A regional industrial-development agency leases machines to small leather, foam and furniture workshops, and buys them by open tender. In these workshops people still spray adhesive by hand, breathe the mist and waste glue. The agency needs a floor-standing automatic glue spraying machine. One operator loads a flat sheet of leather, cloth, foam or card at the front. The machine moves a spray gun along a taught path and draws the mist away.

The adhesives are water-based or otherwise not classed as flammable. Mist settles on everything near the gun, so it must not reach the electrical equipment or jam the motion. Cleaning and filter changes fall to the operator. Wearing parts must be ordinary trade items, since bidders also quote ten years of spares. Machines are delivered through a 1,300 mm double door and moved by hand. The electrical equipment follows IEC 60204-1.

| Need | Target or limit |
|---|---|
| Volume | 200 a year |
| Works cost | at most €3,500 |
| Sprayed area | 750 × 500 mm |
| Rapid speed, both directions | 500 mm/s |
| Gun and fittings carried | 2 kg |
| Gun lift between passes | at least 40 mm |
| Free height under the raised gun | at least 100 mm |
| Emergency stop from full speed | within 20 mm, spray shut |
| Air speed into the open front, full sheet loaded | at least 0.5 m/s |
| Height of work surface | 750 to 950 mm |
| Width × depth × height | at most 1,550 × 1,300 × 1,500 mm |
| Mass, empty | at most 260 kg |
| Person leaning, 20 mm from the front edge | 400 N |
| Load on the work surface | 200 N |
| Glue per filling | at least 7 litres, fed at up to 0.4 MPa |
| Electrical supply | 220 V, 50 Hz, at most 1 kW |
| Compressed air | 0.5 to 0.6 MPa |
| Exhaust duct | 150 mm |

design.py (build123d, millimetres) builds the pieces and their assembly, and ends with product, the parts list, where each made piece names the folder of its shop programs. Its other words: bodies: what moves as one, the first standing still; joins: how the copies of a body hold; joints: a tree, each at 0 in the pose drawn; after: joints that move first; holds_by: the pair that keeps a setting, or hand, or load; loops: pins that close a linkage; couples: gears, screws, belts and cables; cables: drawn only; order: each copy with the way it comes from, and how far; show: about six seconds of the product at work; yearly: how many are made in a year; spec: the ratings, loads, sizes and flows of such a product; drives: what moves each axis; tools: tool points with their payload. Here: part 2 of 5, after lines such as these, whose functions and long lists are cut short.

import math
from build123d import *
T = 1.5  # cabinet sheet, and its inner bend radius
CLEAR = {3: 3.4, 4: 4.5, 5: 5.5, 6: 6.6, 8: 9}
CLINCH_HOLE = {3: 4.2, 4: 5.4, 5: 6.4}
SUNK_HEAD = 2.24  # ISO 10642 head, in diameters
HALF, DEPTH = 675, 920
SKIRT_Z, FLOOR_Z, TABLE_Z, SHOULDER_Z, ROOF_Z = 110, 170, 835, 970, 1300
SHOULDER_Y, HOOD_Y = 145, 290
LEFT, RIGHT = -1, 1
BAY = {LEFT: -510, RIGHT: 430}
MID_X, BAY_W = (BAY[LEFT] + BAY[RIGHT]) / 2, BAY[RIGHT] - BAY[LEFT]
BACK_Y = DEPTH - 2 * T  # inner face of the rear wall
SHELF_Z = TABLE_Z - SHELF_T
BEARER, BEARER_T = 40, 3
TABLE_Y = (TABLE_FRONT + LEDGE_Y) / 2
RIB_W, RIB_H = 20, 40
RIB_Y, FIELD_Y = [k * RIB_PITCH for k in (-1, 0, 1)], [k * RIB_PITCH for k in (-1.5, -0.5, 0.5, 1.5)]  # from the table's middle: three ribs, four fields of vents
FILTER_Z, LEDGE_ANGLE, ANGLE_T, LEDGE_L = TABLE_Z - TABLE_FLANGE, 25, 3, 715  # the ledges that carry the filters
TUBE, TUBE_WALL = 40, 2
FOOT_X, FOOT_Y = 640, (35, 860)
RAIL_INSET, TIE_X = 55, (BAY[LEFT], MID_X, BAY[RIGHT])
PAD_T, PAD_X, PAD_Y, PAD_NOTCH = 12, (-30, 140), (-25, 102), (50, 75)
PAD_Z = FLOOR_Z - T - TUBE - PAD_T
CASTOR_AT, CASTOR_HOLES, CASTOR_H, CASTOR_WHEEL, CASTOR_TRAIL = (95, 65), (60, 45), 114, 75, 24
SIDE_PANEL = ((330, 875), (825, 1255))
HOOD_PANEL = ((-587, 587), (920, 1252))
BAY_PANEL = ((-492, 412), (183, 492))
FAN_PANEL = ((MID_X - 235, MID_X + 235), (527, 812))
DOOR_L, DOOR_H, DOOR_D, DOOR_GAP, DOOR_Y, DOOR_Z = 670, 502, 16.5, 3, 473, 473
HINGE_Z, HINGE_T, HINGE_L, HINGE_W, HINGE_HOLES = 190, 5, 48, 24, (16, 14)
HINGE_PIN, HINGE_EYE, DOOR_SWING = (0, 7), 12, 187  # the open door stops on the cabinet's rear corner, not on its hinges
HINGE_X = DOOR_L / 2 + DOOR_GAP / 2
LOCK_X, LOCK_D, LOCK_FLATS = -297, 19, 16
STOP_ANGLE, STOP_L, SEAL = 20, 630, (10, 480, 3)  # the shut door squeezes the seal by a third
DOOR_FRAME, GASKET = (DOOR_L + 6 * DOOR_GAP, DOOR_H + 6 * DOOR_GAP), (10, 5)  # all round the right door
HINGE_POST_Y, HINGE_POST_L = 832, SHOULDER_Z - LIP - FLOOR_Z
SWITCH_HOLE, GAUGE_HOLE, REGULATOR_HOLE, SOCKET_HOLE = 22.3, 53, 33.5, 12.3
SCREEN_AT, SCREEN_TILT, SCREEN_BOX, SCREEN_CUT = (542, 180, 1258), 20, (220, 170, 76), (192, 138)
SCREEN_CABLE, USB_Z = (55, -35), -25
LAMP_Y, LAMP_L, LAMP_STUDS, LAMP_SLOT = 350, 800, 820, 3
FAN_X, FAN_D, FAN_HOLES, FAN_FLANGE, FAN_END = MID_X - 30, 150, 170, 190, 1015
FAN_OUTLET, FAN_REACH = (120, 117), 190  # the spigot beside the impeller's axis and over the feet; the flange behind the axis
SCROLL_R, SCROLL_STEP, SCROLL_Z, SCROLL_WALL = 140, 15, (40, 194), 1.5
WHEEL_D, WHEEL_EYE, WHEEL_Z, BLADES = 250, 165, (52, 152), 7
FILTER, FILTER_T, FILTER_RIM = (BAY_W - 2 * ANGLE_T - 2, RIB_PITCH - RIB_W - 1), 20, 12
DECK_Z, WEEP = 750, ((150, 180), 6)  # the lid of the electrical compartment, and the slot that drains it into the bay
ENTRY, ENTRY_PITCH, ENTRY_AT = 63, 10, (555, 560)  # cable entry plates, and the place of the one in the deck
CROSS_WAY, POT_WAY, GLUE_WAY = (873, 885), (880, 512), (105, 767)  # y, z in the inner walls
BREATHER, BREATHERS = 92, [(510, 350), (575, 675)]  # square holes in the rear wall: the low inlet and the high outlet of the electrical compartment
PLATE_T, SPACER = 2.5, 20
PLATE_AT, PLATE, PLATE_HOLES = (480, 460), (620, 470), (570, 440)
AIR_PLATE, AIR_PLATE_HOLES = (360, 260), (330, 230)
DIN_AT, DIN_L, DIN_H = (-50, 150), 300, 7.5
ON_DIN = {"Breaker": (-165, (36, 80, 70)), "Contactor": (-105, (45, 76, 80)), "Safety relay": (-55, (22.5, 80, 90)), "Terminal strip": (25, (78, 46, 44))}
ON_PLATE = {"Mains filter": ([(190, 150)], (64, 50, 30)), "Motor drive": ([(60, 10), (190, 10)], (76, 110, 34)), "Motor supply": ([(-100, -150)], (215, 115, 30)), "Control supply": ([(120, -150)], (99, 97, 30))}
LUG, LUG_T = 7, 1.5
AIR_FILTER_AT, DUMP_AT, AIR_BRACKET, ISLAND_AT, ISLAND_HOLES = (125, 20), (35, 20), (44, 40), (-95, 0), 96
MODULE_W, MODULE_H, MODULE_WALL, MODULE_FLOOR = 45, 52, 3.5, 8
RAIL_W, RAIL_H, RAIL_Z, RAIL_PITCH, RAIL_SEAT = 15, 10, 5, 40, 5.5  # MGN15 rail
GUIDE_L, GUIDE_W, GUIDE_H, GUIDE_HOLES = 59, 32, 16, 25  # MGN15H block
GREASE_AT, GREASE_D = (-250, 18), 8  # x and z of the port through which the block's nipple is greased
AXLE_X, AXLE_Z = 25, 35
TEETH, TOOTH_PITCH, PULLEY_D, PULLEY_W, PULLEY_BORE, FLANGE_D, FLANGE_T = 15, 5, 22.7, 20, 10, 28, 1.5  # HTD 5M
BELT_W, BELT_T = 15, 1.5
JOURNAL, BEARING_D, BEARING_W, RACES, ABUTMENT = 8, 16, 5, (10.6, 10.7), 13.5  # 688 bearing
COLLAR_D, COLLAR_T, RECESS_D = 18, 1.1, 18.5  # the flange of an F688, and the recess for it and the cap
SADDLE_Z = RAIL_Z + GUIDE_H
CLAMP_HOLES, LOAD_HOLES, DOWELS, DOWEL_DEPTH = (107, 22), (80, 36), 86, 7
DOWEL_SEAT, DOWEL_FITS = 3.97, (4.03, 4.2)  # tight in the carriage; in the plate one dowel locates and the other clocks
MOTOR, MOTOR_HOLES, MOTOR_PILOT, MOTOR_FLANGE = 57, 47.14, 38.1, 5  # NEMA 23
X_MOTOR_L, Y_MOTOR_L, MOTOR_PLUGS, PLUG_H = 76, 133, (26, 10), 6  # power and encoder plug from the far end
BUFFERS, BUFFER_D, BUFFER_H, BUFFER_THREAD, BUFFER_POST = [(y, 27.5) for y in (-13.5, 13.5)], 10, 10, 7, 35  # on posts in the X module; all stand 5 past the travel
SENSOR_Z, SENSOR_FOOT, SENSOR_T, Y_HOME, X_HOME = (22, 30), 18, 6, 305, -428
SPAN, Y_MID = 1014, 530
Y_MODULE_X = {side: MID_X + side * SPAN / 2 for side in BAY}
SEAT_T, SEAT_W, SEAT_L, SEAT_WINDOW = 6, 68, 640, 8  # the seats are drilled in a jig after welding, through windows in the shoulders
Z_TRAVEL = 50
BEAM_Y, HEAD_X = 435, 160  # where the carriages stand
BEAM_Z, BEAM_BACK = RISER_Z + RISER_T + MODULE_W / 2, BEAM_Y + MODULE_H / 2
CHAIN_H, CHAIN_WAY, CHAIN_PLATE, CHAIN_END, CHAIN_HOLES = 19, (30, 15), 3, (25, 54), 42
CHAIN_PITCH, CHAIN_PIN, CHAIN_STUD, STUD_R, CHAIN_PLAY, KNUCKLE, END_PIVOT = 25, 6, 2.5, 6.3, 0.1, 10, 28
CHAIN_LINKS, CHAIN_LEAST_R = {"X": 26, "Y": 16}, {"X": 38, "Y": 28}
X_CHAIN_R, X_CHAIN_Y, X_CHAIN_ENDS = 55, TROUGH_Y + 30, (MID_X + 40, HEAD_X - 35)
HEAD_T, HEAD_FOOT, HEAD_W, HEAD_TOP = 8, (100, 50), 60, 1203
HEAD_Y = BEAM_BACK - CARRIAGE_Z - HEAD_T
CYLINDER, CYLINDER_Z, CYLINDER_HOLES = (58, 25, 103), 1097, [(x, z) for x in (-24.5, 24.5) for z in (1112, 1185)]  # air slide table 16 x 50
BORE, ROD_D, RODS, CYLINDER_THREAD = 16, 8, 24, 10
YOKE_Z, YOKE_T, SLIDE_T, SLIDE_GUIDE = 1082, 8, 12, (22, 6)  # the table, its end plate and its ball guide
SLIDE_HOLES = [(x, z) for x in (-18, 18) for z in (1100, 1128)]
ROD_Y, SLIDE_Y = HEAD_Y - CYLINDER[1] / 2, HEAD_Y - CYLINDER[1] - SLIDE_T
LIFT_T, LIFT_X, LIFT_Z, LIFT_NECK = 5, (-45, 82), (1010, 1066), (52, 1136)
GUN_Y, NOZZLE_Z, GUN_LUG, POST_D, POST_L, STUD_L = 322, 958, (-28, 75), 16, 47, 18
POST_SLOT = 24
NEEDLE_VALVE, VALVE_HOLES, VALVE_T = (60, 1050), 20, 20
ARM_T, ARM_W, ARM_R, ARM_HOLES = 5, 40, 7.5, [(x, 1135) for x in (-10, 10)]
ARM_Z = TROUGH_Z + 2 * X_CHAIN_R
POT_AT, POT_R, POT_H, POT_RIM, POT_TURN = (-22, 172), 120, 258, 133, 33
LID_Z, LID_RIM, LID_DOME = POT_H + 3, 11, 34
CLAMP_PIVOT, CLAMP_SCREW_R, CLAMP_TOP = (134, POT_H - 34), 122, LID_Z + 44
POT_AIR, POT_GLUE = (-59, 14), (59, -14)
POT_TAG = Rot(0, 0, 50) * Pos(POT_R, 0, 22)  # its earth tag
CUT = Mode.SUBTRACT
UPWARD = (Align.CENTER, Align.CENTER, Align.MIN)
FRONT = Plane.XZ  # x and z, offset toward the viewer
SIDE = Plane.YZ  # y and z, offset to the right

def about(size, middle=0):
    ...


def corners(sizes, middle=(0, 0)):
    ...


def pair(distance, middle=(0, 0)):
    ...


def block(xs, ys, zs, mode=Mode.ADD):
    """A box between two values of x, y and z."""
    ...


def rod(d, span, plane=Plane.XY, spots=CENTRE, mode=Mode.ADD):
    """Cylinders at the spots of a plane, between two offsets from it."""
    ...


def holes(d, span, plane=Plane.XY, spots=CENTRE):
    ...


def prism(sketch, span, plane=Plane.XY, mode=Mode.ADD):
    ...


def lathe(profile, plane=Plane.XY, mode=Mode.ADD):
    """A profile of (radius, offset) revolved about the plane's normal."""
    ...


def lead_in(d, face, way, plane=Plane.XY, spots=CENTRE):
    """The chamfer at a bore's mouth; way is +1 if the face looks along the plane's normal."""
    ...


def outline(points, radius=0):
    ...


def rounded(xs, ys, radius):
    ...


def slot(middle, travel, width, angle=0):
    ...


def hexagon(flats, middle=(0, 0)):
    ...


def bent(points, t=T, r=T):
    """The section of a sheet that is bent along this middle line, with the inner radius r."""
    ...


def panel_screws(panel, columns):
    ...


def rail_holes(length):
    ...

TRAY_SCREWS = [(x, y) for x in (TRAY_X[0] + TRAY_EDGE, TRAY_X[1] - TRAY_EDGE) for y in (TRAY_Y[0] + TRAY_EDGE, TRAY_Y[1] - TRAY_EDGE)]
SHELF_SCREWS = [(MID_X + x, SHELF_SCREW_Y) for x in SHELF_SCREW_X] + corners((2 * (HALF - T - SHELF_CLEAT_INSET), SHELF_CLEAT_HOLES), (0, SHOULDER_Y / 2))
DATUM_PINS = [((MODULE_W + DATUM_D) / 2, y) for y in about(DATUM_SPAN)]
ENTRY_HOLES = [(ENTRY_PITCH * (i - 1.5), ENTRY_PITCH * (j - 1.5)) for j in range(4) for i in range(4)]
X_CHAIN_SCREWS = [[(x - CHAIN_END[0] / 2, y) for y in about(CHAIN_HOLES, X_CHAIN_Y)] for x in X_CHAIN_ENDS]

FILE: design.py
def make_head_plate():
    """Drawn lying, with y as the height above the floor."""
    foot, mast, (low, high) = HEAD_FOOT[0] / 2, HEAD_W / 2, about(HEAD_FOOT[1], BEAM_Z)
    with BuildPart() as plate:
        prism(outline([(-foot, low), (foot, low), (foot, high), (mast, high), (mast, HEAD_TOP), (-mast, HEAD_TOP), (-mast, high), (-foot, high)], 6), (0, HEAD_T))
        holes(CLEAR[5], (0, HEAD_T), spots=corners(LOAD_HOLES, (0, BEAM_Z)))
        for d, x in zip(DOWEL_FITS, about(DOWELS)):
            holes(d, (0, HEAD_T), spots=[(x, BEAM_Z)])
        holes(CLEAR[4], (0, HEAD_T), spots=CYLINDER_HOLES)
        holes(4, (0, HEAD_T), spots=ARM_HOLES)
    return plate.part


def make_chain_arm():
    """It reaches back over the beam and carries the moving end of the X chain."""
    y, z, (near, far) = HEAD_Y + HEAD_T + ARM_T / 2, ARM_Z - ARM_T / 2, about(CHAIN_END[1] + 4, X_CHAIN_Y)
    with BuildPart() as arm:
        prism(bent([(y, ARM_HOLES[0][1] - 10), (y, z), (near, z)], ARM_T, ARM_R), about(ARM_W), SIDE)
        prism(rounded((X_CHAIN_ENDS[1] - CHAIN_END[0] - HEAD_X, ARM_W / 2), (near, far), 0), about(ARM_T, z))
        holes(CLEAR[4], about(ARM_T, -y), FRONT, ARM_HOLES)
        holes(CLEAR[4], about(ARM_T, z), spots=[(x - HEAD_X, y) for x, y in X_CHAIN_SCREWS[1]])
    return arm.part


POST_Z = NOZZLE_Z + GUN_LUG[1]


def make_lift_bracket():
    """It is screwed to the slide table, and its slot sets the spray height. Drawn lying, with y as the height above the floor."""
    (left, right), (low, high), neck, top = LIFT_X, LIFT_Z, LIFT_NECK[0] / 2, LIFT_NECK[1]
    with BuildPart() as bracket:
        prism(outline([(left, low), (right, low), (right, high), (neck, high), (neck, top), (-neck, top), (-neck, high), (left, high)], 4), (0, LIFT_T))
        prism(slot((GUN_LUG[0], POST_Z + 4), POST_SLOT, 8.5, 90), (0, LIFT_T), mode=CUT)
        holes(CLEAR[4], (0, LIFT_T), spots=SLIDE_HOLES)
        holes(3, (0, LIFT_T), spots=pair(VALVE_HOLES, NEEDLE_VALVE))
    return bracket.part


POST_PROFILE = [(0, -STUD_L), (3.2, -STUD_L), (4, 0.8 - STUD_L), (4, -3), (3.1, -3), (3.1, 0), (POST_D / 2 - 0.03, 0), (POST_D / 2 - 0.03, POST_L - 1), (POST_D / 2 - 1, POST_L), (0, POST_L)]


def make_gun_post():
    with BuildPart() as post:
        lathe(POST_PROFILE)  # 16 mm gun mount, with an M8 stud
    return post.part


# ---------------------------------------------------------------- standard parts


def shank(d, length):
    return [(0, -length), (0.38 * d, -length), (d / 2, 0.12 * d - length)]


def cap_screw(d, length):
    head = {3: 5.5, 4: 7, 5: 8.5, 6: 10}[d] / 2
    with BuildPart() as screw:
        lathe([*shank(d, length), (d / 2, 0), (head, 0), (head, 0.9 * d), (head - 0.1 * d, d), (0, d)])
        prism(hexagon(0.8 * d), (0.45 * d, d), mode=CUT)
    return screw.part


def button_screw(d, length):
    head, high = {3: 5.7, 4: 7.6, 5: 9.5, 6: 10.5}[d] / 2, 0.55 * d
    with BuildPart() as screw:
        lathe([*shank(d, length), (d / 2, 0), (head, 0), (head, 0.15 * high), (0.9 * head, 0.4 * high), (0.4 * head, high), (0, high)])
        prism(hexagon(0.6 * d), (0.3 * high, high), mode=CUT)
    return screw.part


def sunk_screw(d, length):
    head = SUNK_HEAD * d / 2
    with BuildPart() as screw:
        lathe([*shank(d, length), (d / 2, d / 2 - head), (head, 0), (0, 0)])
        prism(hexagon(0.6 * d), (-0.4 * d, 0), mode=CUT)
    return screw.part


def set_screw(d, length):
    with BuildPart() as screw:
        lathe([*shank(d, length), (d / 2, 0), (0, 0)])
        prism(hexagon(d / 2), (-d / 2, 0), mode=CUT)
    return screw.part


def hex_bolt(d, length, flats, high):
    with BuildPart() as bolt:
        lathe([*shank(d, length), (d / 2, 0), (0, 0)])
        prism(hexagon(flats), (0, high))
    return bolt.part


def nut(d, flats, high):
    with BuildPart() as part:
        prism(hexagon(flats), (0, high))
        holes(d, (0, high))
    return part.part


def nylon_nut(d, flats, high, top):
    with BuildPart() as part:
        prism(hexagon(flats), (0, high))
        lathe([(0, high), (0.47 * flats, high), (0.4 * flats, top), (0, top)])
        holes(d, (0, top))
    return part.part


def ring(outside, bore, high):
    with BuildPart() as part:
        rod(outside, (0, high))
        if bore:
            holes(bore, (0, high))
    return part.part


def clinch_nut(d):
    with BuildPart() as part:
        rod({4: 7.9, 5: 8.7}[d], (0, 2))
        rod(CLINCH_HOLE[d], (-0.9, 0))
        holes(d, (-0.9, 2))
    return part.part


def dowel(d, length):
    with BuildPart() as pin:
        rod(d, (0, length))
        chamfer(pin.edges().filter_by(GeomType.CIRCLE), 0.4)
    return pin.part


def grommet(hole):
    bore, lip = hole / 2 - 2.5, hole / 2 + min(2.5, hole / 18)
    with BuildPart() as part:
        lathe([(bore, -2), (hole / 2, -2), (lip, 0), (hole / 2, 0), (hole / 2, T), (lip, T), (hole / 2, T + 2), (bore, T + 2)])
    return part.part


def make_cable_entry():
    """It snaps into the sheet. Each line pierces a membrane, which seals round it; the membranes are left off"""
    hole, lip = ENTRY / 2, ENTRY / 2 + 3
    with BuildPart() as plate:
        lathe([(0, -4), (hole - 1, -4), (hole + 0.7, 0), (hole, 0), (hole, T), (lip, T), (lip, T + 4), (hole, T + 6), (0, T + 6)])
        holes(7, (-4, T + 6), spots=ENTRY_HOLES)
    return plate.part


def make_breather():
    """A louvred frame that snaps into the sheet; its filter mat is left off"""
    body = BREATHER - 0.4
    with BuildPart() as frame:
        prism(rounded(about(105), about(105), 4), (0, 5))
        block(about(body), about(body), (-14, 0))
        block(about(body - 3), about(body - 3), (-14, 2), CUT)
        for hand in (-1, 1):
            prism(outline([(hand * body / 2, -T), (hand * (body / 2 + 0.8), -T), (hand * body / 2, -6)]), about(20), FRONT)
        with GridLocations(0, 11, 1, 8):
            Box(84, 8, 5, align=UPWARD, mode=CUT)
    return frame.part


def make_grease_plug():
    r = GREASE_D / 2
    with BuildPart() as plug:
        lathe([(0, -MODULE_WALL - 1), (r - 0.5, -MODULE_WALL - 1), (r + 0.5, -MODULE_WALL), (r, -MODULE_WALL), (r, 0), (r + 1.5, 0), (r + 1, 1), (0, 1)])
    return plug.part


def make_gland():
    with BuildPart() as gland:
        lathe([(0, -8), (8, -8), (8, 0), (7.6, 0), (7.6, 5.5), (10.6, 5.5), (10.6, 19), (7.6, 25), (0, 25)])
        prism(hexagon(19), (0, 3.5))
        holes(9, (-8, 25))
    return gland.part


def make_buffer_post():
    with BuildPart() as post:
        prism(hexagon(5.5), (0, BUFFER_POST))
        rod(3, (-6, 0))
        holes(3, (BUFFER_POST - BUFFER_THREAD, BUFFER_POST))
    return post.part


def make_buffer():
    with BuildPart() as buffer:
        rod(BUFFER_D, (0, BUFFER_H))
        rod(3, (-6, 0))
    return buffer.part


# ---------------------------------------------------------------- bought units: motion


def guide_rail(length):
    with BuildPart() as rail:
        block(about(length - 10), about(RAIL_W), (RAIL_Z, RAIL_Z + RAIL_H))
        for y in about(RAIL_W):
            block(about(length), about(2, y), about(2.5, RAIL_Z + 7), CUT)
        holes(3.5, (RAIL_Z, RAIL_Z + RAIL_H), spots=rail_holes(length))
        holes(6, (RAIL_Z + RAIL_SEAT, RAIL_Z + RAIL_H), spots=rail_holes(length))
    return rail.part


def make_guide_block():
    with BuildPart() as guide:
        block(about(GUIDE_L - 15), about(GUIDE_W), (RAIL_Z + 4, SADDLE_Z))
        block(about(GUIDE_L), about(GUIDE_W - 1), (RAIL_Z + 4, SADDLE_Z - 0.5))
        block(about(GUIDE_L), about(RAIL_W + 0.1), (RAIL_Z, RAIL_Z + RAIL_H + 0.05), CUT)
        for y in about(RAIL_W + 0.1):
            block(about(GUIDE_L), about(2, y), about(2.4, RAIL_Z + 7))
        holes(3, (SADDLE_Z - 4.5, SADDLE_Z), spots=corners((GUIDE_HOLES, GUIDE_HOLES)))
        block((-GUIDE_L / 2 - 7, -GUIDE_L / 2), about(5), about(4.5, GREASE_AT[1]))  # elbow grease nipple
        rod(4, (0, 12), FRONT, [(-GUIDE_L / 2 - 4, GREASE_AT[1])])
    return guide.part


def toothed_wheel():
    with BuildSketch() as teeth:
        Circle(PULLEY_D / 2)
        with PolarLocations(PULLEY_D / 2 - 0.55, TEETH):
            Circle(1.6, mode=CUT)
    prism(teeth.sketch, about(PULLEY_W))
    for way in (-1, 1):
        rod(FLANGE_D, (way * (PULLEY_W / 2 - FLANGE_T), way * PULLEY_W / 2))


def make_pulley():
    with BuildPart() as pulley:
        toothed_wheel()
        holes(PULLEY_BORE, about(PULLEY_W))
        holes(4, (-FLANGE_D / 2, 0), SIDE)
    return pulley.part


def make_flanged_outer_ring():
    with BuildPart() as race:
        rod(BEARING_D, (0, BEARING_W))
        rod(COLLAR_D, (BEARING_W - COLLAR_T, BEARING_W))
        holes(RACES[1], (0, BEARING_W))
    return race.part


def make_idler():
    with BuildPart() as idler:
        toothed_wheel()
        holes(ABUTMENT, about(PULLEY_W))
        for way in (-1, 1):
            holes(BEARING_D - 0.01, (way * (PULLEY_W / 2 - BEARING_W), way * PULLEY_W / 2))  # N7 seat for a 688 bearing
            lead_in(BEARING_D - 0.01, way * PULLEY_W / 2, way)
    return idler.part


def belt(length):
    """An open belt, whose two ends lie in the saddle's grooves."""
    centres = length + 2 * AXLE_X
    with BuildPart() as band:
        with BuildSketch(FRONT):
            with Locations((0, AXLE_Z)):
                SlotCenterToCenter(centres, PULLEY_D + 2 * BELT_T)
                SlotCenterToCenter(centres, PULLEY_D, mode=CUT)
        extrude(amount=BELT_W / 2, both=True)
    return band.part


def motor(length, core):
    """A NEMA 23 stepper with its encoder, the face at z = 0 and the case above."""
    with BuildPart() as case:
        prism(rounded(about(MOTOR), about(MOTOR), 4), (0, MOTOR_FLANGE))
        for low, high, size in ((MOTOR_FLANGE, 12, MOTOR), (12, length - 30, MOTOR - 1), (length - 30, length - 21, MOTOR), (length - 21, length, MOTOR - 0.5)):
            prism(rounded(about(size), about(size), 4), (low, high))
        for x, y in corners((MOTOR, MOTOR)):
            prism(rounded(about(21, x), about(21, y), 5), (MOTOR_FLANGE, length), mode=CUT)
        for back in MOTOR_PLUGS:
            block((MOTOR / 2 - 1, MOTOR / 2 + PLUG_H), about(18), about(8, length - back))
        rod(MOTOR_PILOT, (-1.6, 0))
        holes(5.2, (0, MOTOR_FLANGE), spots=corners((MOTOR_HOLES, MOTOR_HOLES)))
        holes(JOURNAL + 0.1, (-1.6, 4))
        holes(core[0] + 0.2, (4, 4 + core[1]))
    return case.part


def rotor(core):
    with BuildPart() as shaft:
        rod(JOURNAL, (-21, 4.05))
        rod(core[0], (4.05, 3.95 + core[1]))
    return shaft.part


def coupling(d, length, far_bore):
    with BuildPart() as hub:
        rod(d, about(length))
        holes(JOURNAL, (-length / 2, 0))
        holes(far_bore, (0, length / 2))
        for z in (-2.5, 0, 2.5):
            lathe([(d / 2 - 2, z - 0.3), (d, z - 0.3), (d, z + 0.3), (d / 2 - 2, z + 0.3)], mode=CUT)
        for z in about(length - 8):
            block((0, d), about(0.8), about(8, z), CUT)
            holes(5, (2, d), FRONT, [(d / 2 - 3, z)])
    return hub.part


def make_home_switch():
    with BuildPart() as switch:
        prism(rounded(about(10), (SENSOR_FOOT, MODULE_H - 0.5), 1), (0, SENSOR_T))
        holes(3.2, (0, SENSOR_T), spots=[(0, z) for z in SENSOR_Z])
    return switch.part


CHAIN_BEND = {axis: 2 * math.degrees(math.atan(CHAIN_PITCH / 2 / radius)) for axis, radius in CHAIN_LEAST_R.items()}
CHEEK_IN, CHEEK_MID, CHEEK_OUT = [CHAIN_WAY[0] / 2 + k * CHAIN_PLATE for k in range(3)]
STUD_TOP = CHEEK_MID + CHAIN_PLATE / 2
ANCHOR_HOLES, TOW_HOLES = [[(hand * (END_PIVOT - CHAIN_END[0] / 2), y) for y in about(CHAIN_HOLES)] for hand in (-1, 1)]


def cheeks(pivot, toward, span):
    """One side plate of a chain link: round about the pivot, and square where it joins the link's middle."""
    rod(CHAIN_H, span, FRONT, [(pivot, 0)])
    block((pivot, pivot + toward * KNUCKLE), [-y for y in span], about(CHAIN_H))


def pin_end(studs):
    for hand in (-1, 1):
        cheeks(0, 1, (hand * CHEEK_IN, hand * (CHEEK_MID - CHAIN_PLAY)))
        rod(CHAIN_PIN, (hand * CHEEK_IN, hand * CHEEK_OUT), FRONT)
        rod(CHAIN_STUD, (hand * CHEEK_IN, hand * (STUD_TOP - CHAIN_PLAY)), FRONT, [(x, 0) for x in studs])


def eye_end(pivot, bend):
    """The next link's stud runs in the groove, so that the chain bends one way only, and to its least radius."""
    with BuildSketch(mode=Mode.PRIVATE) as groove:
        with BuildLine(mode=Mode.PRIVATE) as track:
            CenterArc((pivot, 0), STUD_R, 180, bend)
        SlotArc(track.wire(), CHAIN_STUD + CHAIN_PLAY)
    for hand in (-1, 1):
        cheeks(pivot, -1, (hand * CHEEK_MID, hand * CHEEK_OUT))
        prism(groove.sketch, (hand * CHEEK_MID, hand * STUD_TOP), FRONT, CUT)
        holes(CHAIN_STUD + CHAIN_PLAY, (hand * CHEEK_MID, hand * STUD_TOP), FRONT, [(pivot + STUD_R, 0)])
    holes(CHAIN_PIN + CHAIN_PLAY, about(2 * CHEEK_OUT), FRONT, [(pivot, 0)])


def chain_link(bend):
    with BuildPart() as link:
        block((KNUCKLE, CHAIN_PITCH - KNUCKLE), about(2 * CHEEK_OUT), about(CHAIN_H))
        block((KNUCKLE / 2, KNUCKLE), about(CHAIN_WAY[0]), about(CHAIN_H))
        block((0, CHAIN_PITCH), about(CHAIN_WAY[0]), about(CHAIN_WAY[1]), CUT)
        pin_end([-STUD_R])
        eye_end(CHAIN_PITCH, bend)
    return link.part


def end_bracket(hand, screws):
    block((hand * KNUCKLE, hand * END_PIVOT), about(CHAIN_END[1]), about(CHAIN_H))
    block((0, hand * END_PIVOT), about(CHAIN_WAY[0]), about(CHAIN_WAY[1]), CUT)
    holes(4, about(CHAIN_H), spots=screws)


def chain_anchor(bend):
    with BuildPart() as anchor:
        end_bracket(-1, ANCHOR_HOLES)
        eye_end(0, bend)
    return anchor.part


def make_chain_end():
    """The moving end. Its second stud locks the last link straight."""
    with BuildPart() as end:
        end_bracket(1, TOW_HOLES)
        pin_end([-STUD_R, STUD_R])
    return end.part


CYLINDER_TOP, CYLINDER_FRONT = CYLINDER_Z + CYLINDER[2], HEAD_Y - CYLINDER[1]
RESTRICTORS = [(ROD_Y, CYLINDER_TOP - 6), (ROD_Y, CYLINDER_Z + 34)]  # y and z on the right flank


def make_cylinder():
    """The body of the slide table: two bores, and the ball guide on its front."""
    flank, bores = CYLINDER[0] / 2, pair(RODS, (0, ROD_Y))
    with BuildPart() as body:
        prism(rounded(about(CYLINDER[0]), (CYLINDER_FRONT, HEAD_Y), 2), (CYLINDER_Z, CYLINDER_TOP))
        block(about(SLIDE_GUIDE[0]), (CYLINDER_FRONT - SLIDE_GUIDE[1], CYLINDER_FRONT), (CYLINDER_Z, CYLINDER_TOP - Z_TRAVEL))
        holes(ROD_D + 0.1, (CYLINDER_Z, CYLINDER_Z + 20), spots=bores)
        holes(BORE, (CYLINDER_Z + 20, CYLINDER_TOP - 8), spots=bores)
        holes(4, (-HEAD_Y, CYLINDER_THREAD - HEAD_Y), FRONT, CYLINDER_HOLES)
        holes(5, (flank - 3.4, flank), SIDE, RESTRICTORS)
        block((-flank, 3 - flank), about(4, ROD_Y), (CYLINDER_Z, CYLINDER_TOP), CUT)
    return body.part


def make_cylinder_rods():
    """The table, with its end plate and the two pistons."""
    width, bores = about(CYLINDER[0] - 4), pair(RODS, (0, ROD_Y))
    with BuildPart() as rods:
        prism(rounded(width, (SLIDE_Y, HEAD_Y - 1), 1), (YOKE_Z, YOKE_Z + YOKE_T))
        prism(rounded(width, (SLIDE_Y, CYLINDER_FRONT - 0.5), 1), (YOKE_Z + YOKE_T, CYLINDER_TOP))
        block(about(SLIDE_GUIDE[0] + 0.1), (CYLINDER_FRONT - SLIDE_GUIDE[1] - 0.05, CYLINDER_FRONT), (YOKE_Z + YOKE_T, CYLINDER_TOP), CUT)
        rod(ROD_D, (YOKE_Z + YOKE_T, CYLINDER_TOP - 8), spots=bores)
        rod(BORE - 0.1, (CYLINDER_Z + 20 + Z_TRAVEL, CYLINDER_TOP - 8), spots=bores)
        holes(4, (-SLIDE_Y, -SLIDE_Y - CYLINDER_THREAD), FRONT, SLIDE_HOLES)
    return rods.part


def make_restrictor():
    with BuildPart() as valve:
        rod(5, (-3, 0))
        prism(hexagon(8), (0, 4))
        lathe([(0, 4), (4.8, 4), (4.8, 14), (3.5, 14), (3.5, 17), (1.5, 17), (1.5, 21), (3.5, 21), (3.5, 25), (0, 25)])
        rod(8.4, (-17, 0), SIDE, [(0, 9)])
    return valve.part


def make_reed_switch():
    with BuildPart() as switch:
        block(about(4), about(22), (-3, 2))
    return switch.part


GUN_AIR = [(GUN_LUG[0] + 2, -7), (GUN_LUG[0] + 6, 7)]
GUN_AIR_Z, GLUE_PORT = GUN_LUG[1] + 36, (-52, 33)


def make_gun():
    """The nozzle's tip is the origin: air cap, ring nut, fluid head, body with its mounting lug, piston housing and stroke knob."""
    lug_x, lug_z = GUN_LUG
    with BuildPart() as gun:
        lathe([(0.4, 0), (1.5, 0), (2, 3), (9, 3), (11, 6), (13.5, 6), (13.5, 16), (11, 17), (11, 48), (13, 48), (13, 100), (14, 100), (14, 114), (10, 117),
               (5, 117), (5, 121), (8, 121), (8, 135), (7, 136), (0, 136), (0, 8), (0.4, 8)])
        for y in (-7.5, 7.5):
            prism(outline([(y - 2.5, 4), (y + 2.5, 4), (y * 1.15 + 1.2, -1), (y * 1.15 - 1.2, -1)]), about(6), SIDE)
        prism(rounded(about(30), about(28), 4), (50, 98))
        prism(rounded((lug_x - 14, 0), (lug_z - 17, lug_z + 17), 6), about(26), FRONT)
        holes(POST_D, about(26), FRONT, [GUN_LUG])
        holes(6, (lug_x - 14, lug_x), SIDE, [(0, lug_z)])
        rod(9, (lug_z + 17, GUN_AIR_Z), spots=GUN_AIR)
        for spot in GUN_AIR:
            prism(hexagon(11, spot), (lug_z + 17, lug_z + 24))
        rod(13, (-30, 0), SIDE, [(0, GLUE_PORT[1])])  # G1/4 fluid port
        prism(hexagon(17, (0, GLUE_PORT[1])), (-36, -26), SIDE)
        lathe([(0, 36), (3, 36), (6.5, 52), (6.5, 88), (3, 88), (3, 94), (5.5, 94), (5.5, 106), (0, 106)], Plane(origin=(19.5, -4, 0)))
    return gun.part


def make_glue_fitting():
    with BuildPart() as fitting:
        lathe([(0, 0), (6.5, 0), (6.5, 11), (4.5, 11), (4.5, 13), (6.5, 13), (6.5, 16), (0, 16)])
    return fitting.part


def make_needle_valve():
    with BuildPart() as valve:
        prism(rounded(about(30), (-12, 10), 2), (0, VALVE_T))
        prism(rounded(about(22), (10, 36), 3), (0, VALVE_T + 2))
        holes(3.3, (0, VALVE_T), spots=pair(VALVE_HOLES))
        rod(9, (-24, -15), SIDE, [(-6, 9), (4, 9)])
    return valve.part


def make_silencer():
    with BuildPart() as silencer:
        prism(hexagon(12), (0, 4))
        lathe([(0, 4), (5.5, 4), (4, 12), (0, 12)])
    return silencer.part


# ---------------------------------------------------------------- bought units: cabinet


def make_foot_pad():
    with BuildPart() as pad:
        lathe([(0, 0), (49, 0), (50, 2), (50, 9), (46, 14), (34, 19), (19, 21), (0, 21)])
        holes(9, (0, 21), spots=pair(72))
    return pad.part


FOOT_TOP = PAD_Z + 30


def make_foot_stem():
    with BuildPart() as stem:
        lathe([(0, 21), (18, 21), (17, 25), (9, 31), (6, 32), (6, FOOT_TOP - 1), (5, FOOT_TOP), (0, FOOT_TOP)])
        prism(hexagon(18), (62, 73))
    return stem.part


CASTOR_AXLE = CASTOR_WHEEL / 2 - CASTOR_H


def make_castor_fork():
    with BuildPart() as fork:
        prism(rounded(about(CASTOR_HOLES[0] + 22), about(CASTOR_HOLES[1] + 22), 6), (-3, 0))
        holes(9, (-3, 0), spots=corners(CASTOR_HOLES))
        rod(44, (-24, -3))
        block((-20, 22), about(42), (-28, -22))
        for way in (-1, 1):
            prism(outline([(-20, -24), (22, -24), (CASTOR_TRAIL + 14, CASTOR_AXLE - 10), (CASTOR_TRAIL - 10, CASTOR_AXLE - 10)]), (way * 18, way * 21), FRONT)
        rod(10, about(50), FRONT, [(CASTOR_TRAIL, CASTOR_AXLE)])
        prism(outline([(20, -25), (52, -38), (78, -60), (76, -62), (51, -40.5), (20, -28)]), about(24), FRONT)  # brake pedal
    return fork.part


def make_castor_wheel():
    r = CASTOR_WHEEL / 2
    with BuildPart() as wheel:
        lathe([(5.05, -17.9), (11, -17.9), (11, -10), (26, -10), (27, -16), (r - 3, -16), (r, -12), (r, 12), (r - 3, 16), (27, 16), (26, 10), (11, 10), (11, 17.9), (5.05, 17.9)],
              Plane(origin=(CASTOR_TRAIL, 0, CASTOR_AXLE), x_dir=(1, 0, 0), z_dir=(0, 1, 0)))
    return wheel.part


def hinge_leaf(way):
    """The pin lies along y. The frame's leaf (+1) has the outer knuckles and the pin, the door's (-1) the middle knuckle."""
    third = HINGE_L / 6
    knuckles = [(-HINGE_L / 2, -third - 0.05), (third + 0.05, HINGE_L / 2)] if way > 0 else [(-third, third)]
    with BuildPart() as leaf:
        prism(rounded((way * (HINGE_EYE / 2 + 0.3), way * HINGE_W), about(HINGE_L), 1), (0, HINGE_T))
        for span in knuckles:
            block((0, way * (HINGE_EYE / 2 + 2)), span, (0.5, HINGE_T))
            rod(HINGE_EYE, span, FRONT, [HINGE_PIN])
        if way > 0:
            rod(5, about(HINGE_L), FRONT, [HINGE_PIN])
        else:
            holes(5.1, about(HINGE_L), FRONT, [HINGE_PIN])
        holes(4, (0, HINGE_T), spots=[(way * HINGE_HOLES[0], y) for y in about(2 * HINGE_HOLES[1])])
    return leaf.part


def hinge_threads(way):
    return [female(4, (way * HINGE_HOLES[0], y, 0), (way * HINGE_HOLES[0], y, HINGE_T)) for y in about(2 * HINGE_HOLES[1])]


TONGUE_Z = -T - STOP_ANGLE


def make_lock_body():
    with BuildPart() as body:
        lathe([(6.05, TONGUE_Z + 0.1), (LOCK_D / 2, TONGUE_Z + 0.1), (LOCK_D / 2, 0), (14, 0), (14, 2), (11, 7), (8.05, 7), (8.05, 0), (6.05, 0)])
        for way in (-1, 1):
            block(about(LOCK_D), (way * LOCK_FLATS / 2, way * LOCK_D), (TONGUE_Z, 0), CUT)
    return body.part


def make_lock_barrel():
    with BuildPart() as barrel:
        lathe([(0, TONGUE_Z), (6, TONGUE_Z), (6, 0.05), (8, 0.05), (8, 7), (0, 7)])
        block(about(6), about(6), (TONGUE_Z - 2.4, TONGUE_Z))
        block(about(1.5), about(8), (2, 7), CUT)
        holes(4, (TONGUE_Z - 2.4, TONGUE_Z + 8))
    return barrel.part


def make_lock_tongue():
    with BuildPart() as tongue:
        prism(rounded((-41, 9), about(18), 6), (TONGUE_Z - 2.5, TONGUE_Z))
        top = tongue.faces().sort_by(Axis.Z)[-1]
        chamfer(top.edges(), 5.5, 2, reference=top)  # a ramp of 20 degrees rides up on the stop and draws the door into its seal
        prism(rounded((-12, 9), about(18), 6), (TONGUE_Z - 2.5, TONGUE_Z))
        block(about(6.05), about(6.05), (TONGUE_Z - 2.5, TONGUE_Z), CUT)
    return tongue.part


def make_door_seal():
    with BuildPart() as seal:
        block(about(SEAL[0]), about(SEAL[1]), (0, SEAL[2]))
    return seal.part


def make_door_gasket():
    with BuildPart() as gasket:
        for hand, mode in ((1, Mode.ADD), (-1, CUT)):
            prism(rounded(*[about(size - T + hand * GASKET[0]) for size in (DOOR_L, DOOR_H)], 3), (0, GASKET[1]), mode=mode)
    return gasket.part


FAN_MOTOR_D, FAN_BOX, FAN_TOP = 102, 85, SCROLL_Z[1] + 36


def volute(inset):
    """Three quarter circles that grow counter-clockwise from the tongue, and the straight outlet."""
    r, step, end = SCROLL_R - inset, SCROLL_STEP, FAN_REACH - inset
    tongue = 2 * FAN_OUTLET[0] - r - 4 * step
    with BuildSketch() as sketch:
        with BuildLine():
            for k, centre in enumerate(((0, -step), (step, -step), (step, 0)), 1):
                CenterArc(centre, r + k * step, 90 * k, 90)
            Polyline((r + 4 * step, 0), (r + 4 * step, end), (tongue, end), (tongue, r), (0, r))
        make_face()
    return sketch.sketch


def finger_guard(bore, plane):
    """Wire rings on two cross bars, in a round opening."""
    for r in range(7, bore // 2 - 8, 11):
        lathe([(r, 0), (r + 2, 0), (r + 2, 2), (r, 2)], plane)
    with Locations(plane):
        with PolarLocations(0, 2, 45, 180):
            Box(bore, 4, 3, align=UPWARD)


def make_fan_housing():
    """It stands on three feet, with the guarded inlet below and the motor on top; the outlet points along y."""
    (low, high), spigot_end = SCROLL_Z, FAN_REACH + FAN_END - BACK_Y - T
    with BuildPart() as housing:
        prism(volute(0), SCROLL_Z)
        prism(volute(SCROLL_WALL), (low + SCROLL_WALL, high - SCROLL_WALL), mode=CUT)
        prism(rounded(*[about(FAN_FLANGE, middle) for middle in FAN_OUTLET], 8), (3 - FAN_REACH, -FAN_REACH), FRONT)
        rod(FAN_D, (-FAN_REACH, -spigot_end), FRONT, [FAN_OUTLET])  # 150 mm duct spigot
        holes(FAN_D - 3, (3 - FAN_REACH, -spigot_end), FRONT, [FAN_OUTLET])
        finger_guard(FAN_D - 1, Plane(FRONT.location * Pos(*FAN_OUTLET, -spigot_end)))
        holes(CLEAR[5], (3 - FAN_REACH, -FAN_REACH), FRONT, corners((FAN_HOLES, FAN_HOLES), FAN_OUTLET))
        rod(WHEEL_EYE - 3, (low, WHEEL_Z[0] + 3))
        holes(WHEEL_EYE - 6, (low, WHEEL_Z[0] + 3))
        finger_guard(WHEEL_EYE, Plane.XY.offset(low))
        with PolarLocations(SCROLL_R - 15, 3, 30):
            Cylinder(12, low, align=UPWARD)
        rod(FAN_MOTOR_D, (WHEEL_Z[1] + 0.1, FAN_TOP))
        block(about(50), (0, FAN_BOX), (high, FAN_TOP - 4))  # terminal box
        holes(12.1, (WHEEL_Z[1], high))
    return housing.part


def make_impeller():
    """It turns counter-clockwise, seen from above, and its blades trail: air comes up through the eye and leaves at the rim."""
    (low, high), eye, rim = WHEEL_Z, WHEEL_EYE / 2 + 1, WHEEL_D / 2 - 1
    with BuildSketch() as blades:
        with BuildLine(mode=Mode.PRIVATE) as camber:
            RadiusArc((eye, 0), Vector(rim, 0).rotate(Axis.Z, -40), WHEEL_D / 2)
        with PolarLocations(0, BLADES):
            SlotArc(camber.wire(), 1.5)
    with BuildPart() as impeller:
        rod(WHEEL_D, (low, low + 1.5))
        holes(WHEEL_EYE, (low, low + 1.5))
        prism(blades.sketch, (low + 1.5, high - 2))
        rod(WHEEL_D, (high - 2, high))
        rod(40, (high - 25, high))
        rod(12, (high, SCROLL_Z[1] - 0.1))
    return impeller.part


def make_filter():
    """A mat in a card frame. It lies on all four sides in the well between two ribs, and is lifted out by its rim and thrown away."""
    with BuildPart() as cassette:
        block(about(FILTER[0]), about(FILTER[1]), (0, FILTER_T))
        chamfer(cassette.edges().group_by(Axis.Z)[0], 3)
        for span in ((0, 2), (FILTER_T - 8, FILTER_T)):
            block(*[about(size - 2 * FILTER_RIM) for size in FILTER], span, CUT)
    return cassette.part


def make_lamp():
    with BuildPart() as lamp:
        prism(rounded(about(24), (0, 18), 5), about(LAMP_L), SIDE)
        block(about(LAMP_STUDS + 16), about(14), (0, 1.5))
        for spot in pair(LAMP_STUDS):
            prism(slot(spot, LAMP_SLOT, CLEAR[4]), (0, 1.5), mode=CUT)
    return lamp.part


# ---------------------------------------------------------------- bought units: controls, each with the panel's face at z = 0

LEGEND_T = 1


def make_bezel():
    with BuildPart() as bezel:
        lathe([(0, -14), (11, -14), (11, 0), (14.5, 0), (14.5, 7), (13, 10), (0, 10)])
    return bezel.part


def make_selector_knob():
    with BuildPart() as knob:
        rod(22, (10, 14))
        with Locations(Location((0, 0, 14), -135)):
            with Locations((0, 4)):
                Box(7, 30, 13, align=UPWARD)
        fillet(knob.edges().group_by(Axis.Z)[-1], 2)
    return knob.part


def make_reset_lens():
    with BuildPart() as lens:
        lathe([(0, 10), (13, 10), (13, 16), (10, 19), (0, 20)])
    return lens.part


def make_mushroom():
    with BuildPart() as head:
        lathe([(0, 10), (10, 10), (10, 18), (20, 20), (20, 29), (17, 32), (9, 34), (0, 34.5)])
    return head.part


def make_legend_plate():
    with BuildPart() as plate:
        prism(rounded(about(30), (-16, 36), 3), (0, LEGEND_T))
        prism(rounded(about(24), (18, 32), 1), (0, LEGEND_T), mode=CUT)
        holes(SWITCH_HOLE, (0, LEGEND_T))
    return plate.part


def contact_block(size, deep):
    with BuildPart() as contacts:
        rod(30, (-12, 0))
        prism(rounded(about(size[0]), about(size[1]), 2), (-deep, -12))
        holes(22, (-15, 0))
    return contacts.part


def make_main_switch_shroud():
    with BuildPart() as shroud:
        prism(rounded(about(66), about(66), 6), (0, 8))
        block(about(3), (0, 12.8), (-T, 0))
        lathe([(0, -14), (11, -14), (11, 0), (31, 0), (31, 28), (28, 28), (28, 20), (0, 20)])
    return shroud.part


def make_main_switch_knob():
    with BuildPart() as knob:
        lathe([(0, 20), (27.5, 20), (27.5, 31), (25, 33), (0, 33)])
        prism(rounded(about(12), about(54), 5), (33, 45))
    return knob.part


def make_socket():
    with BuildPart() as socket:
        lathe([(0, -12), (6, -12), (6, 0), (7.5, 0), (7.5, 2), (6, 2), (6, 7), (4.5, 7), (4.5, -2), (0, -2)])
        rod(1, (-2, 4), spots=pair(4))
    return socket.part


def make_gauge_case():
    with BuildPart() as case:
        lathe([(0, -40), (5, -40), (5, -24), (26, -24), (26, 0), (31, 0), (30, 3), (24, 5), (21, 5), (21, 1), (1, 1), (1, 3.5), (0, 3.5)])
    return case.part

def make_gauge_dial():
    with BuildPart() as dial:
        rod(42, (1, 2))
        with Locations((0, 0, 1.7)):
            with PolarLocations(17.5, 11, -45, 270, endpoint=True):
                Box(4, 0.7, 0.3, align=UPWARD, mode=CUT)
        holes(2.4, (1, 2))
    return dial.part


def make_gauge_pointer():
    with BuildPart() as pointer:
        prism(outline([(-5, -7), (-7, -5), (12, 12)]), (2, 2.6))
        rod(5, (2, 3.5))
        holes(2, (2, 3.5))
    return pointer.part


def make_gauge_clamp():
    with BuildPart() as clamp:
        prism(bent([(-29, -T), (-29, -27), (29, -27), (29, -T)]), about(18), FRONT)
        holes(10.3, (-30, -24))
    return clamp.part


def make_regulator():
    with BuildPart() as body:
        prism(rounded(about(40), about(40), 4), (-48, -T))
        rod(33, (-T, 12))
        rod(13, about(64), SIDE, [(0, -30)])
        rod(10, (-60, -48))
    return body.part


def make_regulator_knob():
    with BuildPart() as knob:
        lathe([(0, 12), (14, 12), (14, 20), (15, 21), (14.5, 38), (12.5, 40), (0, 40)])
        with Locations((0, 0, 23)):
            with PolarLocations(15.3, 12):
                Cylinder(1.3, 18, align=UPWARD, mode=CUT)
    return knob.part


SCREEN_CLAMPS, HOOK = 110, 4


def make_screen_case():
    with BuildPart() as case:
        prism(rounded(about(SCREEN_CUT[0] + 10), about(SCREEN_CUT[1] + 10), 4), (0, 6))
        chamfer(case.edges().group_by(Axis.Z)[-1], 2)
        prism(rounded(about(SCREEN_CUT[0] - 1), about(SCREEN_CUT[1] - 1), 2), (-34, 0))
        prism(rounded(about(178), about(126), 2), (4.5, 6), mode=CUT)
        block(about(13), (-SCREEN_CUT[1] / 2, 12 - SCREEN_CUT[1] / 2), about(6, USB_Z), CUT)  # USB port
        for x, y in corners((SCREEN_CLAMPS, SCREEN_CUT[1] - 1)):
            block(about(14, x), about(2 * HOOK, y), (-20, -10), CUT)
    return case.part


def make_screen_foil():
    with BuildPart() as foil:
        prism(rounded(about(178), about(126), 2), (4.5, 5))
        block(about(140), about(92, 2), (4.5, 5), CUT)
    return foil.part


def make_screen_glass():
    with BuildPart() as glass:
        block(about(140), about(92, 2), (4.5, 4.9))
    return glass.part


def make_screen_clamp():
    with BuildPart() as clamp:
        block(about(14), (-HOOK, 9), (-20, -10))
        rod(4, (-26, -T), spots=[(0, 5)])
    return clamp.part


# ---------------------------------------------------------------- bought units: electrics and air


def make_din_rail():
    with BuildPart() as rail:
        prism(outline([(-17.5, DIN_H), (-12.5, DIN_H), (-12.5, 1), (12.5, 1), (12.5, DIN_H), (17.5, DIN_H), (17.5, DIN_H - 1), (13.5, DIN_H - 1), (13.5, 0),
                       (-13.5, 0), (-13.5, DIN_H - 1), (-17.5, DIN_H - 1)]), about(DIN_L), SIDE)  # EN 60715, 35 x 7.5
        holes(CLEAR[4], (0, 1), spots=pair(DIN_L - 20))
    return rail.part


def din_device(name):
    width, height, depth = ON_DIN[name][1]
    with BuildPart() as device:
        block(about(width), about(height), (DIN_H - 3, 0.7 * depth))
        block(about(width), about(0.55 * height), (0.7 * depth, depth))
        block(about(width), about(34), (0, DIN_H), CUT)
        block(about(width), about(35), (DIN_H - 1, DIN_H), CUT)
        holes(5, (0.7 * depth - 6, depth), spots=[(x, y) for x in [9 * (k - (width // 9 - 1) / 2) for k in range(int(width // 9))] for y in about(0.78 * height)])
    return device.part


def plate_device(name):
    width, height, depth = ON_PLATE[name][1]
    with BuildPart() as device:
        block(about(width), about(height), (0, depth))
        block(about(width + 4 * LUG), about(height / 2), (0, LUG_T))
        holes(CLEAR[4], (0, LUG_T), spots=pair(width + 2 * LUG))
        with Locations((0, 0, depth - 3)):
            with GridLocations(8, 0, int(width // 8) - 2, 1):
                Box(3, height / 2, 3, align=UPWARD, mode=CUT)
        for y in about(height - 10):
            holes(4.5, (depth - 4, depth), spots=[(8 * k, y) for k in range(-2, 3)])
    return device.part


AIR_AXIS, AIR_PORTS = 26, 68  # the service units' ports: above the plate, and from end to end
UPRIGHT = Plane(origin=(0, 0, AIR_AXIS), x_dir=(1, 0, 0), z_dir=(0, 1, 0))


def service_unit():
    """The body, bracket and tube fittings that the filter-regulator and the dump valve share."""
    block(about(AIR_BRACKET[0] + 12), (0, AIR_BRACKET[1] + 8), (0, LUG_T))
    block(about(40), (-14, 20), (0, 46))
    rod(15, about(AIR_PORTS), SIDE, [(0, AIR_AXIS)])
    holes(CLEAR[4], (0, LUG_T), spots=pair(AIR_BRACKET[0], (0, AIR_BRACKET[1])))


def make_air_filter():
    """The bowl below, the regulator's knob above, and the gauge in front."""
    with BuildPart() as unit:
        service_unit()
        lathe([(0, -14), (19, -14), (19, -70), (8, -82), (4, -82), (4, -94), (0, -94)], UPRIGHT)
        lathe([(0, 20), (16, 20), (16, 34), (14, 36), (14, 68), (12, 70), (0, 70)], UPRIGHT)
        lathe([(0, 46), (6, 46), (6, 52), (21, 52), (21, 70), (0, 70)])
    return unit.part


def make_dump_valve():
    """The coil above, and the silencer of its exhaust below."""
    with BuildPart() as unit:
        service_unit()
        block(about(22), (20, 62), about(28, AIR_AXIS))
        lathe([(0, -14), (8, -14), (8, -20), (6, -42), (0, -42)], UPRIGHT)
    return unit.part


def make_valve_island():
    """The lift's valve has a coil at each end; one multipole socket serves all three coils."""
    with BuildPart() as island:
        block(about(80), about(58), (0, 26))
        block(about(ISLAND_HOLES + 14), about(20), (0, LUG_T))
        holes(CLEAR[4], (0, LUG_T), spots=pair(ISLAND_HOLES))
        rod(13, (40, 52), SIDE, [(20, 16)])
        rod(12, (29, 41), FRONT, [(x, 13) for x in (-24, 0, 24)])
        rod(16, (-29, -45), FRONT, [(0, 13)])
        for x in about(40):
            block(about(18, x), (-34, 30), (26, 52))
            block(about(22, x), (30, 62), (26, 56))
            rod(11, (52, 64), spots=[(x, -10), (x, 10)])
        block(about(22, -20), (-66, -34), (26, 56))
    return island.part


def make_air_inlet():
    with BuildPart() as union:
        lathe([(2.5, -22), (6.5, -22), (6.5, -12), (8, -12), (8, 0), (6, 0), (6, 14), (4.5, 16), (6, 18), (5, 26), (2.5, 26)])
        prism(hexagon(19), (0, 6))
        holes(5, (-22, 26))
    return union.part


# ---------------------------------------------------------------- bought unit: pressure pot

CLAMP_TURNS = [POT_TURN + 90 * k for k in range(4)]
BOSS_Z = LID_Z + LID_RIM + LID_DOME + 6
QUARTER, EIGHTH = 13.16, 9.73  # G1/4 and G1/8


def make_pot():
    r, z = CLAMP_PIVOT
    with BuildPart() as pot:
        lathe([(0, 8), (POT_R - 12, 8), (POT_R - 10, 0), (POT_R - 3, 0), (POT_R, 4), (POT_R, 40), (POT_R + 1, 42), (POT_R, 44), (POT_R, POT_H - 16), (POT_RIM - 3, POT_H - 11),
               (POT_RIM, POT_H - 8), (POT_RIM, POT_H), (POT_R - 3, POT_H), (POT_R - 3, 11), (0, 11)])
        for turn in CLAMP_TURNS:
            plane = Plane(Rot(0, 0, turn) * FRONT.location)
            for way in (-1, 1):
                prism(rounded((POT_R - 2, r + 11), about(24, z), 6), (way * 7.2, way * 12), plane)
            rod(8, about(30), plane, [CLAMP_PIVOT])
        with Locations(POT_TAG):
            Box(4, 12, 12)
    return pot.part


def make_pot_lid():
    rim = LID_Z + LID_RIM
    with BuildPart() as lid:
        with BuildSketch(FRONT):
            with BuildLine():
                Polyline((POT_R - 5, rim), (POT_RIM - 3, rim), (POT_RIM, rim - 3), (POT_RIM, LID_Z), (POT_R - 7, LID_Z), (POT_R - 7, rim - 4))
                TangentArc((0, rim + LID_DOME), (POT_R - 5, rim), tangent=(1, 0))
                TangentArc((0, rim + LID_DOME - 4), (POT_R - 7, rim - 4), tangent=(1, 0))
                Line((0, rim + LID_DOME), (0, rim + LID_DOME - 4))
            make_face()
        revolve(axis=Axis.Z)
        rod(28, (rim + 14, BOSS_Z), spots=[POT_AIR, POT_GLUE])
        rod(20, (rim + LID_DOME - 8, rim + LID_DOME + 1))
        holes(QUARTER, (rim, BOSS_Z), spots=[POT_AIR, POT_GLUE])
        holes(EIGHTH, (rim, BOSS_Z))
    return lid.part


def make_pot_clamp():
    (r, z), top = CLAMP_PIVOT, CLAMP_TOP
    with BuildPart() as clamp:
        prism(bent([(r - 8, z), (r + 25, z + 6), (r + 25, top - 9), (CLAMP_SCREW_R, top - 9)], 15, 16), about(14), FRONT)
        rod(21, about(14), FRONT, [CLAMP_PIVOT])
        rod(22, (top - 19, top), spots=[(CLAMP_SCREW_R, 0)])
        holes(8.1, about(14), FRONT, [CLAMP_PIVOT])
        holes(10, (top - 19, top), spots=[(CLAMP_SCREW_R, 0)])
    return clamp.part


def make_wing_screw():
    top = CLAMP_TOP + 34
    with BuildPart() as screw:
        rod(10, (LID_Z + LID_RIM, top))
        rod(15, (top - 10, top + 2))
        for way in (-1, 1):
            prism(outline([(0, top - 8), (way * 24, top - 3), (way * 28, top + 15), (way * 14, top + 15), (0, top)][::way], 0), about(5), FRONT)
            rod(19, about(5), FRONT, [(way * 21, top + 7)])
    return screw.part


def make_pot_liner():
    with BuildPart() as liner:
        lathe([(0, 11), (POT_R - 14, 11), (POT_R - 6, POT_H - 12), (POT_R - 7, POT_H - 12), (POT_R - 15, 12), (0, 12)])
    return liner.part


def make_air_stack():
    with BuildPart() as stack:
        lathe([(0, -10), (QUARTER / 2, -10), (QUARTER / 2, 0), (8, 0), (8, 44), (7, 44), (7, 76), (8.5, 76), (8.5, 92), (6, 93), (6, 100), (0, 100)])
        prism(hexagon(22), (6, 32))
        rod(16, (0, 20), Plane(origin=(0, 0, 19), z_dir=(-0.6, -0.8, 0)))
        holes(5, (-10, 100))
    return stack.part


def make_slide_valve():
    with BuildPart() as sleeve:
        lathe([(7, 44), (15, 44), (15, 52), (12, 56), (12, 64), (15, 68), (15, 76), (7, 76)])
    return sleeve.part


def make_glue_valve():
    """The outlet cock, with the dip tube that reaches the bottom of the liner."""
    with BuildPart() as valve:
        lathe([(0, 24 - BOSS_Z), (5, 24 - BOSS_Z), (5, -10), (QUARTER / 2, -10), (QUARTER / 2, 0), (8, 0), (8, 22), (12, 26), (12, 50), (8, 54), (8, 66), (6, 68), (6, 84), (0, 84)])
        for span in ((2, 12), (16, 24), (52, 62)):
            prism(hexagon(21), span)
        rod(10, (-17, 0), SIDE, [(0, 38)])
        block((-23, -17), about(5), about(5, 38))
        prism(hexagon(8, (0, 38)), (-26, -23), SIDE)
        holes(5, (24 - BOSS_Z, 84))
    return valve.part


def make_glue_handle():
    with BuildPart() as handle:
        prism(rounded(about(15), (28, 82), 6), (-23, -17), SIDE)
        block((-23, -17), about(5), about(5, 38), CUT)
    return handle.part


def make_relief_valve():
    with BuildPart() as valve:
        rod(EIGHTH, (-7, 0))
        prism(hexagon(14), (0, 7))
        lathe([(0, 7), (5, 7), (5, 24), (3.5, 27), (0, 27)])
    return valve.part


# ---------------------------------------------------------------- where the copies stand

PLACES = {}  # piece: [(tag, place), ...]; the tag says which module, side or set a copy belongs to
FLIP = Rot(180, 0, 0)
SIDES = {"left": LEFT, "right": RIGHT}


def place(name, *where, tag=""):
    PLACES.setdefault(name, []).extend((tag, p) for p in where)


def at(frame, spots, z=0, turn=Location()):
    return [frame * Pos(x, y, z) * turn for x, y in spots]


def facing(origin, normal, x_dir=None):
    return Plane(origin=origin, x_dir=x_dir, z_dir=normal).location


def on_front(spot, y=0):
    return facing((spot[0], y, spot[1]), (0, -1, 0), (1, 0, 0))


def every(name, tag=""):
    """The names of a piece's copies, or of those whose tag holds these words."""
    return [f"{name}-{k + 1}" for k, (t, _) in enumerate(PLACES[name]) if set(tag.split()) <= set(t.split())]


def where(copy):
    name, _, number = copy.rpartition("-")
    return PLACES[name][int(number) - 1][1]


def placed(piece, name):
    return [p * piece for _, p in PLACES[name]]


def point(frame, x=0, y=0, z=0):
    return [round(v, 3) for v in (frame * Pos(x, y, z)).position]


def way(frame, x=0, y=0, z=0):
    return [round(b - a, 4) for a, b in zip(frame.position, (frame * Pos(x, y, z)).position)]


HOME = Location()
REAR_IN, REAR_OUT, REAR_PANEL = [on_front((0, 0), y) for y in (BACK_Y, BACK_Y + T, BACK_Y + 2 * T)]

# Welded cabinet
for name in ("Left side", "Right side", "Left inner wall", "Right inner wall", "Floor", "Rear wall", "Roof"):
    place(name, HOME)
place("Rear ledge", Pos(MID_X, 0, 0))
place("Plenum", Pos(MID_X, 0, 0))
place("Base rail", *at(HOME, [(0, FOOT_Y[0] + RAIL_INSET), (0, FOOT_Y[1] - RAIL_INSET)], FLOOR_Z - T - TUBE / 2))
place("Base tie", *at(HOME, [(x, sum(FOOT_Y) / 2) for x in TIE_X], FLOOR_Z - T - TUBE / 2, Rot(0, 0, 90)))
place("Deck", Pos(0, 0, DECK_Z))
place("Shelf bearer", Pos(MID_X, T + BEARER / 2, SHELF_Z - BEARER / 2))
place("Table rib", *at(HOME, [(MID_X, TABLE_Y + y) for y in RIB_Y], FILTER_Z + RIB_H / 2))
place("Filter seat", *at(HOME, [(MID_X, TABLE_Y + y) for y in RIB_Y], FILTER_Z - T))
for side, y, turn, swivel in ((LEFT, FOOT_Y[0], Rot(), 180), (RIGHT, FOOT_Y[0], Rot(0, 180, 0), 180), (LEFT, FOOT_Y[1], FLIP, 0), (RIGHT, FOOT_Y[1], Rot(0, 0, 180), 180)):
    pad = Pos(side * FOOT_X, y, PAD_Z + PAD_T / 2) * turn
    castor = Pos(*point(pad, *CASTOR_AT)[:2], PAD_Z) * Rot(0, 0, swivel)
    place("Corner pad", pad)
    for name in ("Foot pad", "Foot stem"):
        place(name, Pos(side * FOOT_X, y, 0) * Rot(0, 0, 30))
    place("Foot nut", Pos(side * FOOT_X, y, PAD_Z) * FLIP)
    place("Castor fork", castor)
    place("Castor wheel", castor)
    place("Castor bolt", *at(castor, corners(CASTOR_HOLES), -3, FLIP))

# Shelf, table, tray and panels
place("Shelf", Pos(0, 0, SHELF_Z))
place("Shelf screw", *at(HOME, SHELF_SCREWS, TABLE_Z))
place("Table", Pos(MID_X, TABLE_Y, TABLE_Z))
place("Pot tray", Pos(0, 0, FLOOR_Z))
place("Tray screw", *at(HOME, TRAY_SCREWS, FLOOR_Z + T))
place("Clinch nut M5", *at(HOME, TRAY_SCREWS, FLOOR_Z - T, FLIP), tag="floor")
for name, panel in (("Hood panel", HOOD_PANEL), ("Fan panel", FAN_PANEL), ("Bay panel", BAY_PANEL)):
    place(name, REAR_PANEL)
    place("Panel screw", *at(REAR_PANEL, panel_screws(panel, 3), 0, FLIP), tag="rear")
    place("Clinch nut M4", *at(REAR_IN, panel_screws(panel, 3)), tag="rear")

DOORS, PLATES = {}, {}
for tag, side in SIDES.items():
    place("Table ledge", facing((BAY[side], TABLE_Y, FILTER_Z - ANGLE_T), (0, 0, 1), (0, side, 0)), tag=tag)
    place("Shelf cleat", facing((side * (HALF - T), SHOULDER_Y / 2, SHELF_Z), (0, 0, -1), (0, -side, 0)), tag=tag)
    seat = Pos(Y_MODULE_X[side], Y_MID, SHOULDER_Z - T - SEAT_T)
    place("Module seat", seat, tag=tag)
    place("Datum pin", *at(seat, DATUM_PINS), tag=tag)
    place("Side panel", Pos(side * (HALF + T / 2) - T / 2, 0, 0) * SIDE.location, tag=tag)
    for y, z in panel_screws(SIDE_PANEL, 2):
        place("Panel screw", facing((side * (HALF + T), y, z), (side, 0, 0)), tag=tag)
        place("Clinch nut M4", facing((side * (HALF - T), y, z), (-side, 0, 0)), tag=tag)
    door = DOORS[tag] = facing((side * HALF, DOOR_Y, DOOR_Z), (side, 0, 0), (0, 1, 0))
    lock = door * Pos(LOCK_X, 0, 0)
    place("Door", door, tag=tag)
    if side == LEFT:
        place("Door stop", door * facing((-DOOR_L / 2 - 3 * DOOR_GAP, DOOR_Z - FLOOR_Z - STOP_L / 2, TONGUE_Z), (0, 0, 1), (0, -1, 0)), tag=tag)
        place("Door seal", door * Pos((T - DOOR_L) / 2, 0, TONGUE_Z + ANGLE_T), tag=tag)
    else:
        place("Door frame", door * Pos(0, 0, TONGUE_Z) * FLIP, tag=tag)
        place("Door gasket", door * Pos(0, 0, TONGUE_Z + T), tag=tag)
    place("Hinge post", facing((side * (HALF - T), HINGE_POST_Y, FLOOR_Z + HINGE_POST_L / 2), (0, 1, 0), (0, 0, -side)), tag=tag)
    for hinge in at(door, [(HINGE_X, y) for y in about(2 * HINGE_Z)]):
        for name, hand, half in (("Frame leaf", 1, "fixed"), ("Door leaf", -1, "swinging")):
            place(name, hinge, tag=tag)
            place("Hinge screw", *at(hinge, [(hand * HINGE_HOLES[0], y) for y in about(2 * HINGE_HOLES[1])], -T, FLIP), tag=f"{tag} {half}")
    for name in ("Lock body", "Lock barrel", "Lock tongue"):
        place(name, lock, tag=tag)
    place("Lock nut", lock * Pos(0, 0, -T) * FLIP, tag=tag)
    place("Tongue screw", lock * Pos(0, 0, TONGUE_Z - 2.5) * FLIP, tag=tag)
    plate = PLATES[tag] = facing((BAY[side] + side * (T + SPACER + PLATE_T), *PLATE_AT), (side, 0, 0), (0, side, 0))
    spots = corners(PLATE_HOLES if side == RIGHT else AIR_PLATE_HOLES)
    place("Plate spacer", *at(plate, spots, -PLATE_T - SPACER), tag=tag)
    place("Plate screw", *at(plate, spots), tag=f"{tag} inside")
    place("Plate screw", *at(plate, spots, -PLATE_T - SPACER - T, FLIP), tag=f"{tag} bay")
    place("Cable entry", facing((BAY[side], *CROSS_WAY), (side, 0, 0), (0, 1, 0)))
    place("Small grommet", facing((BAY[side], *(GLUE_WAY if side == RIGHT else POT_WAY)), (side, 0, 0)), tag="wall")
place("Cable entry", Pos(*ENTRY_AT, DECK_Z))
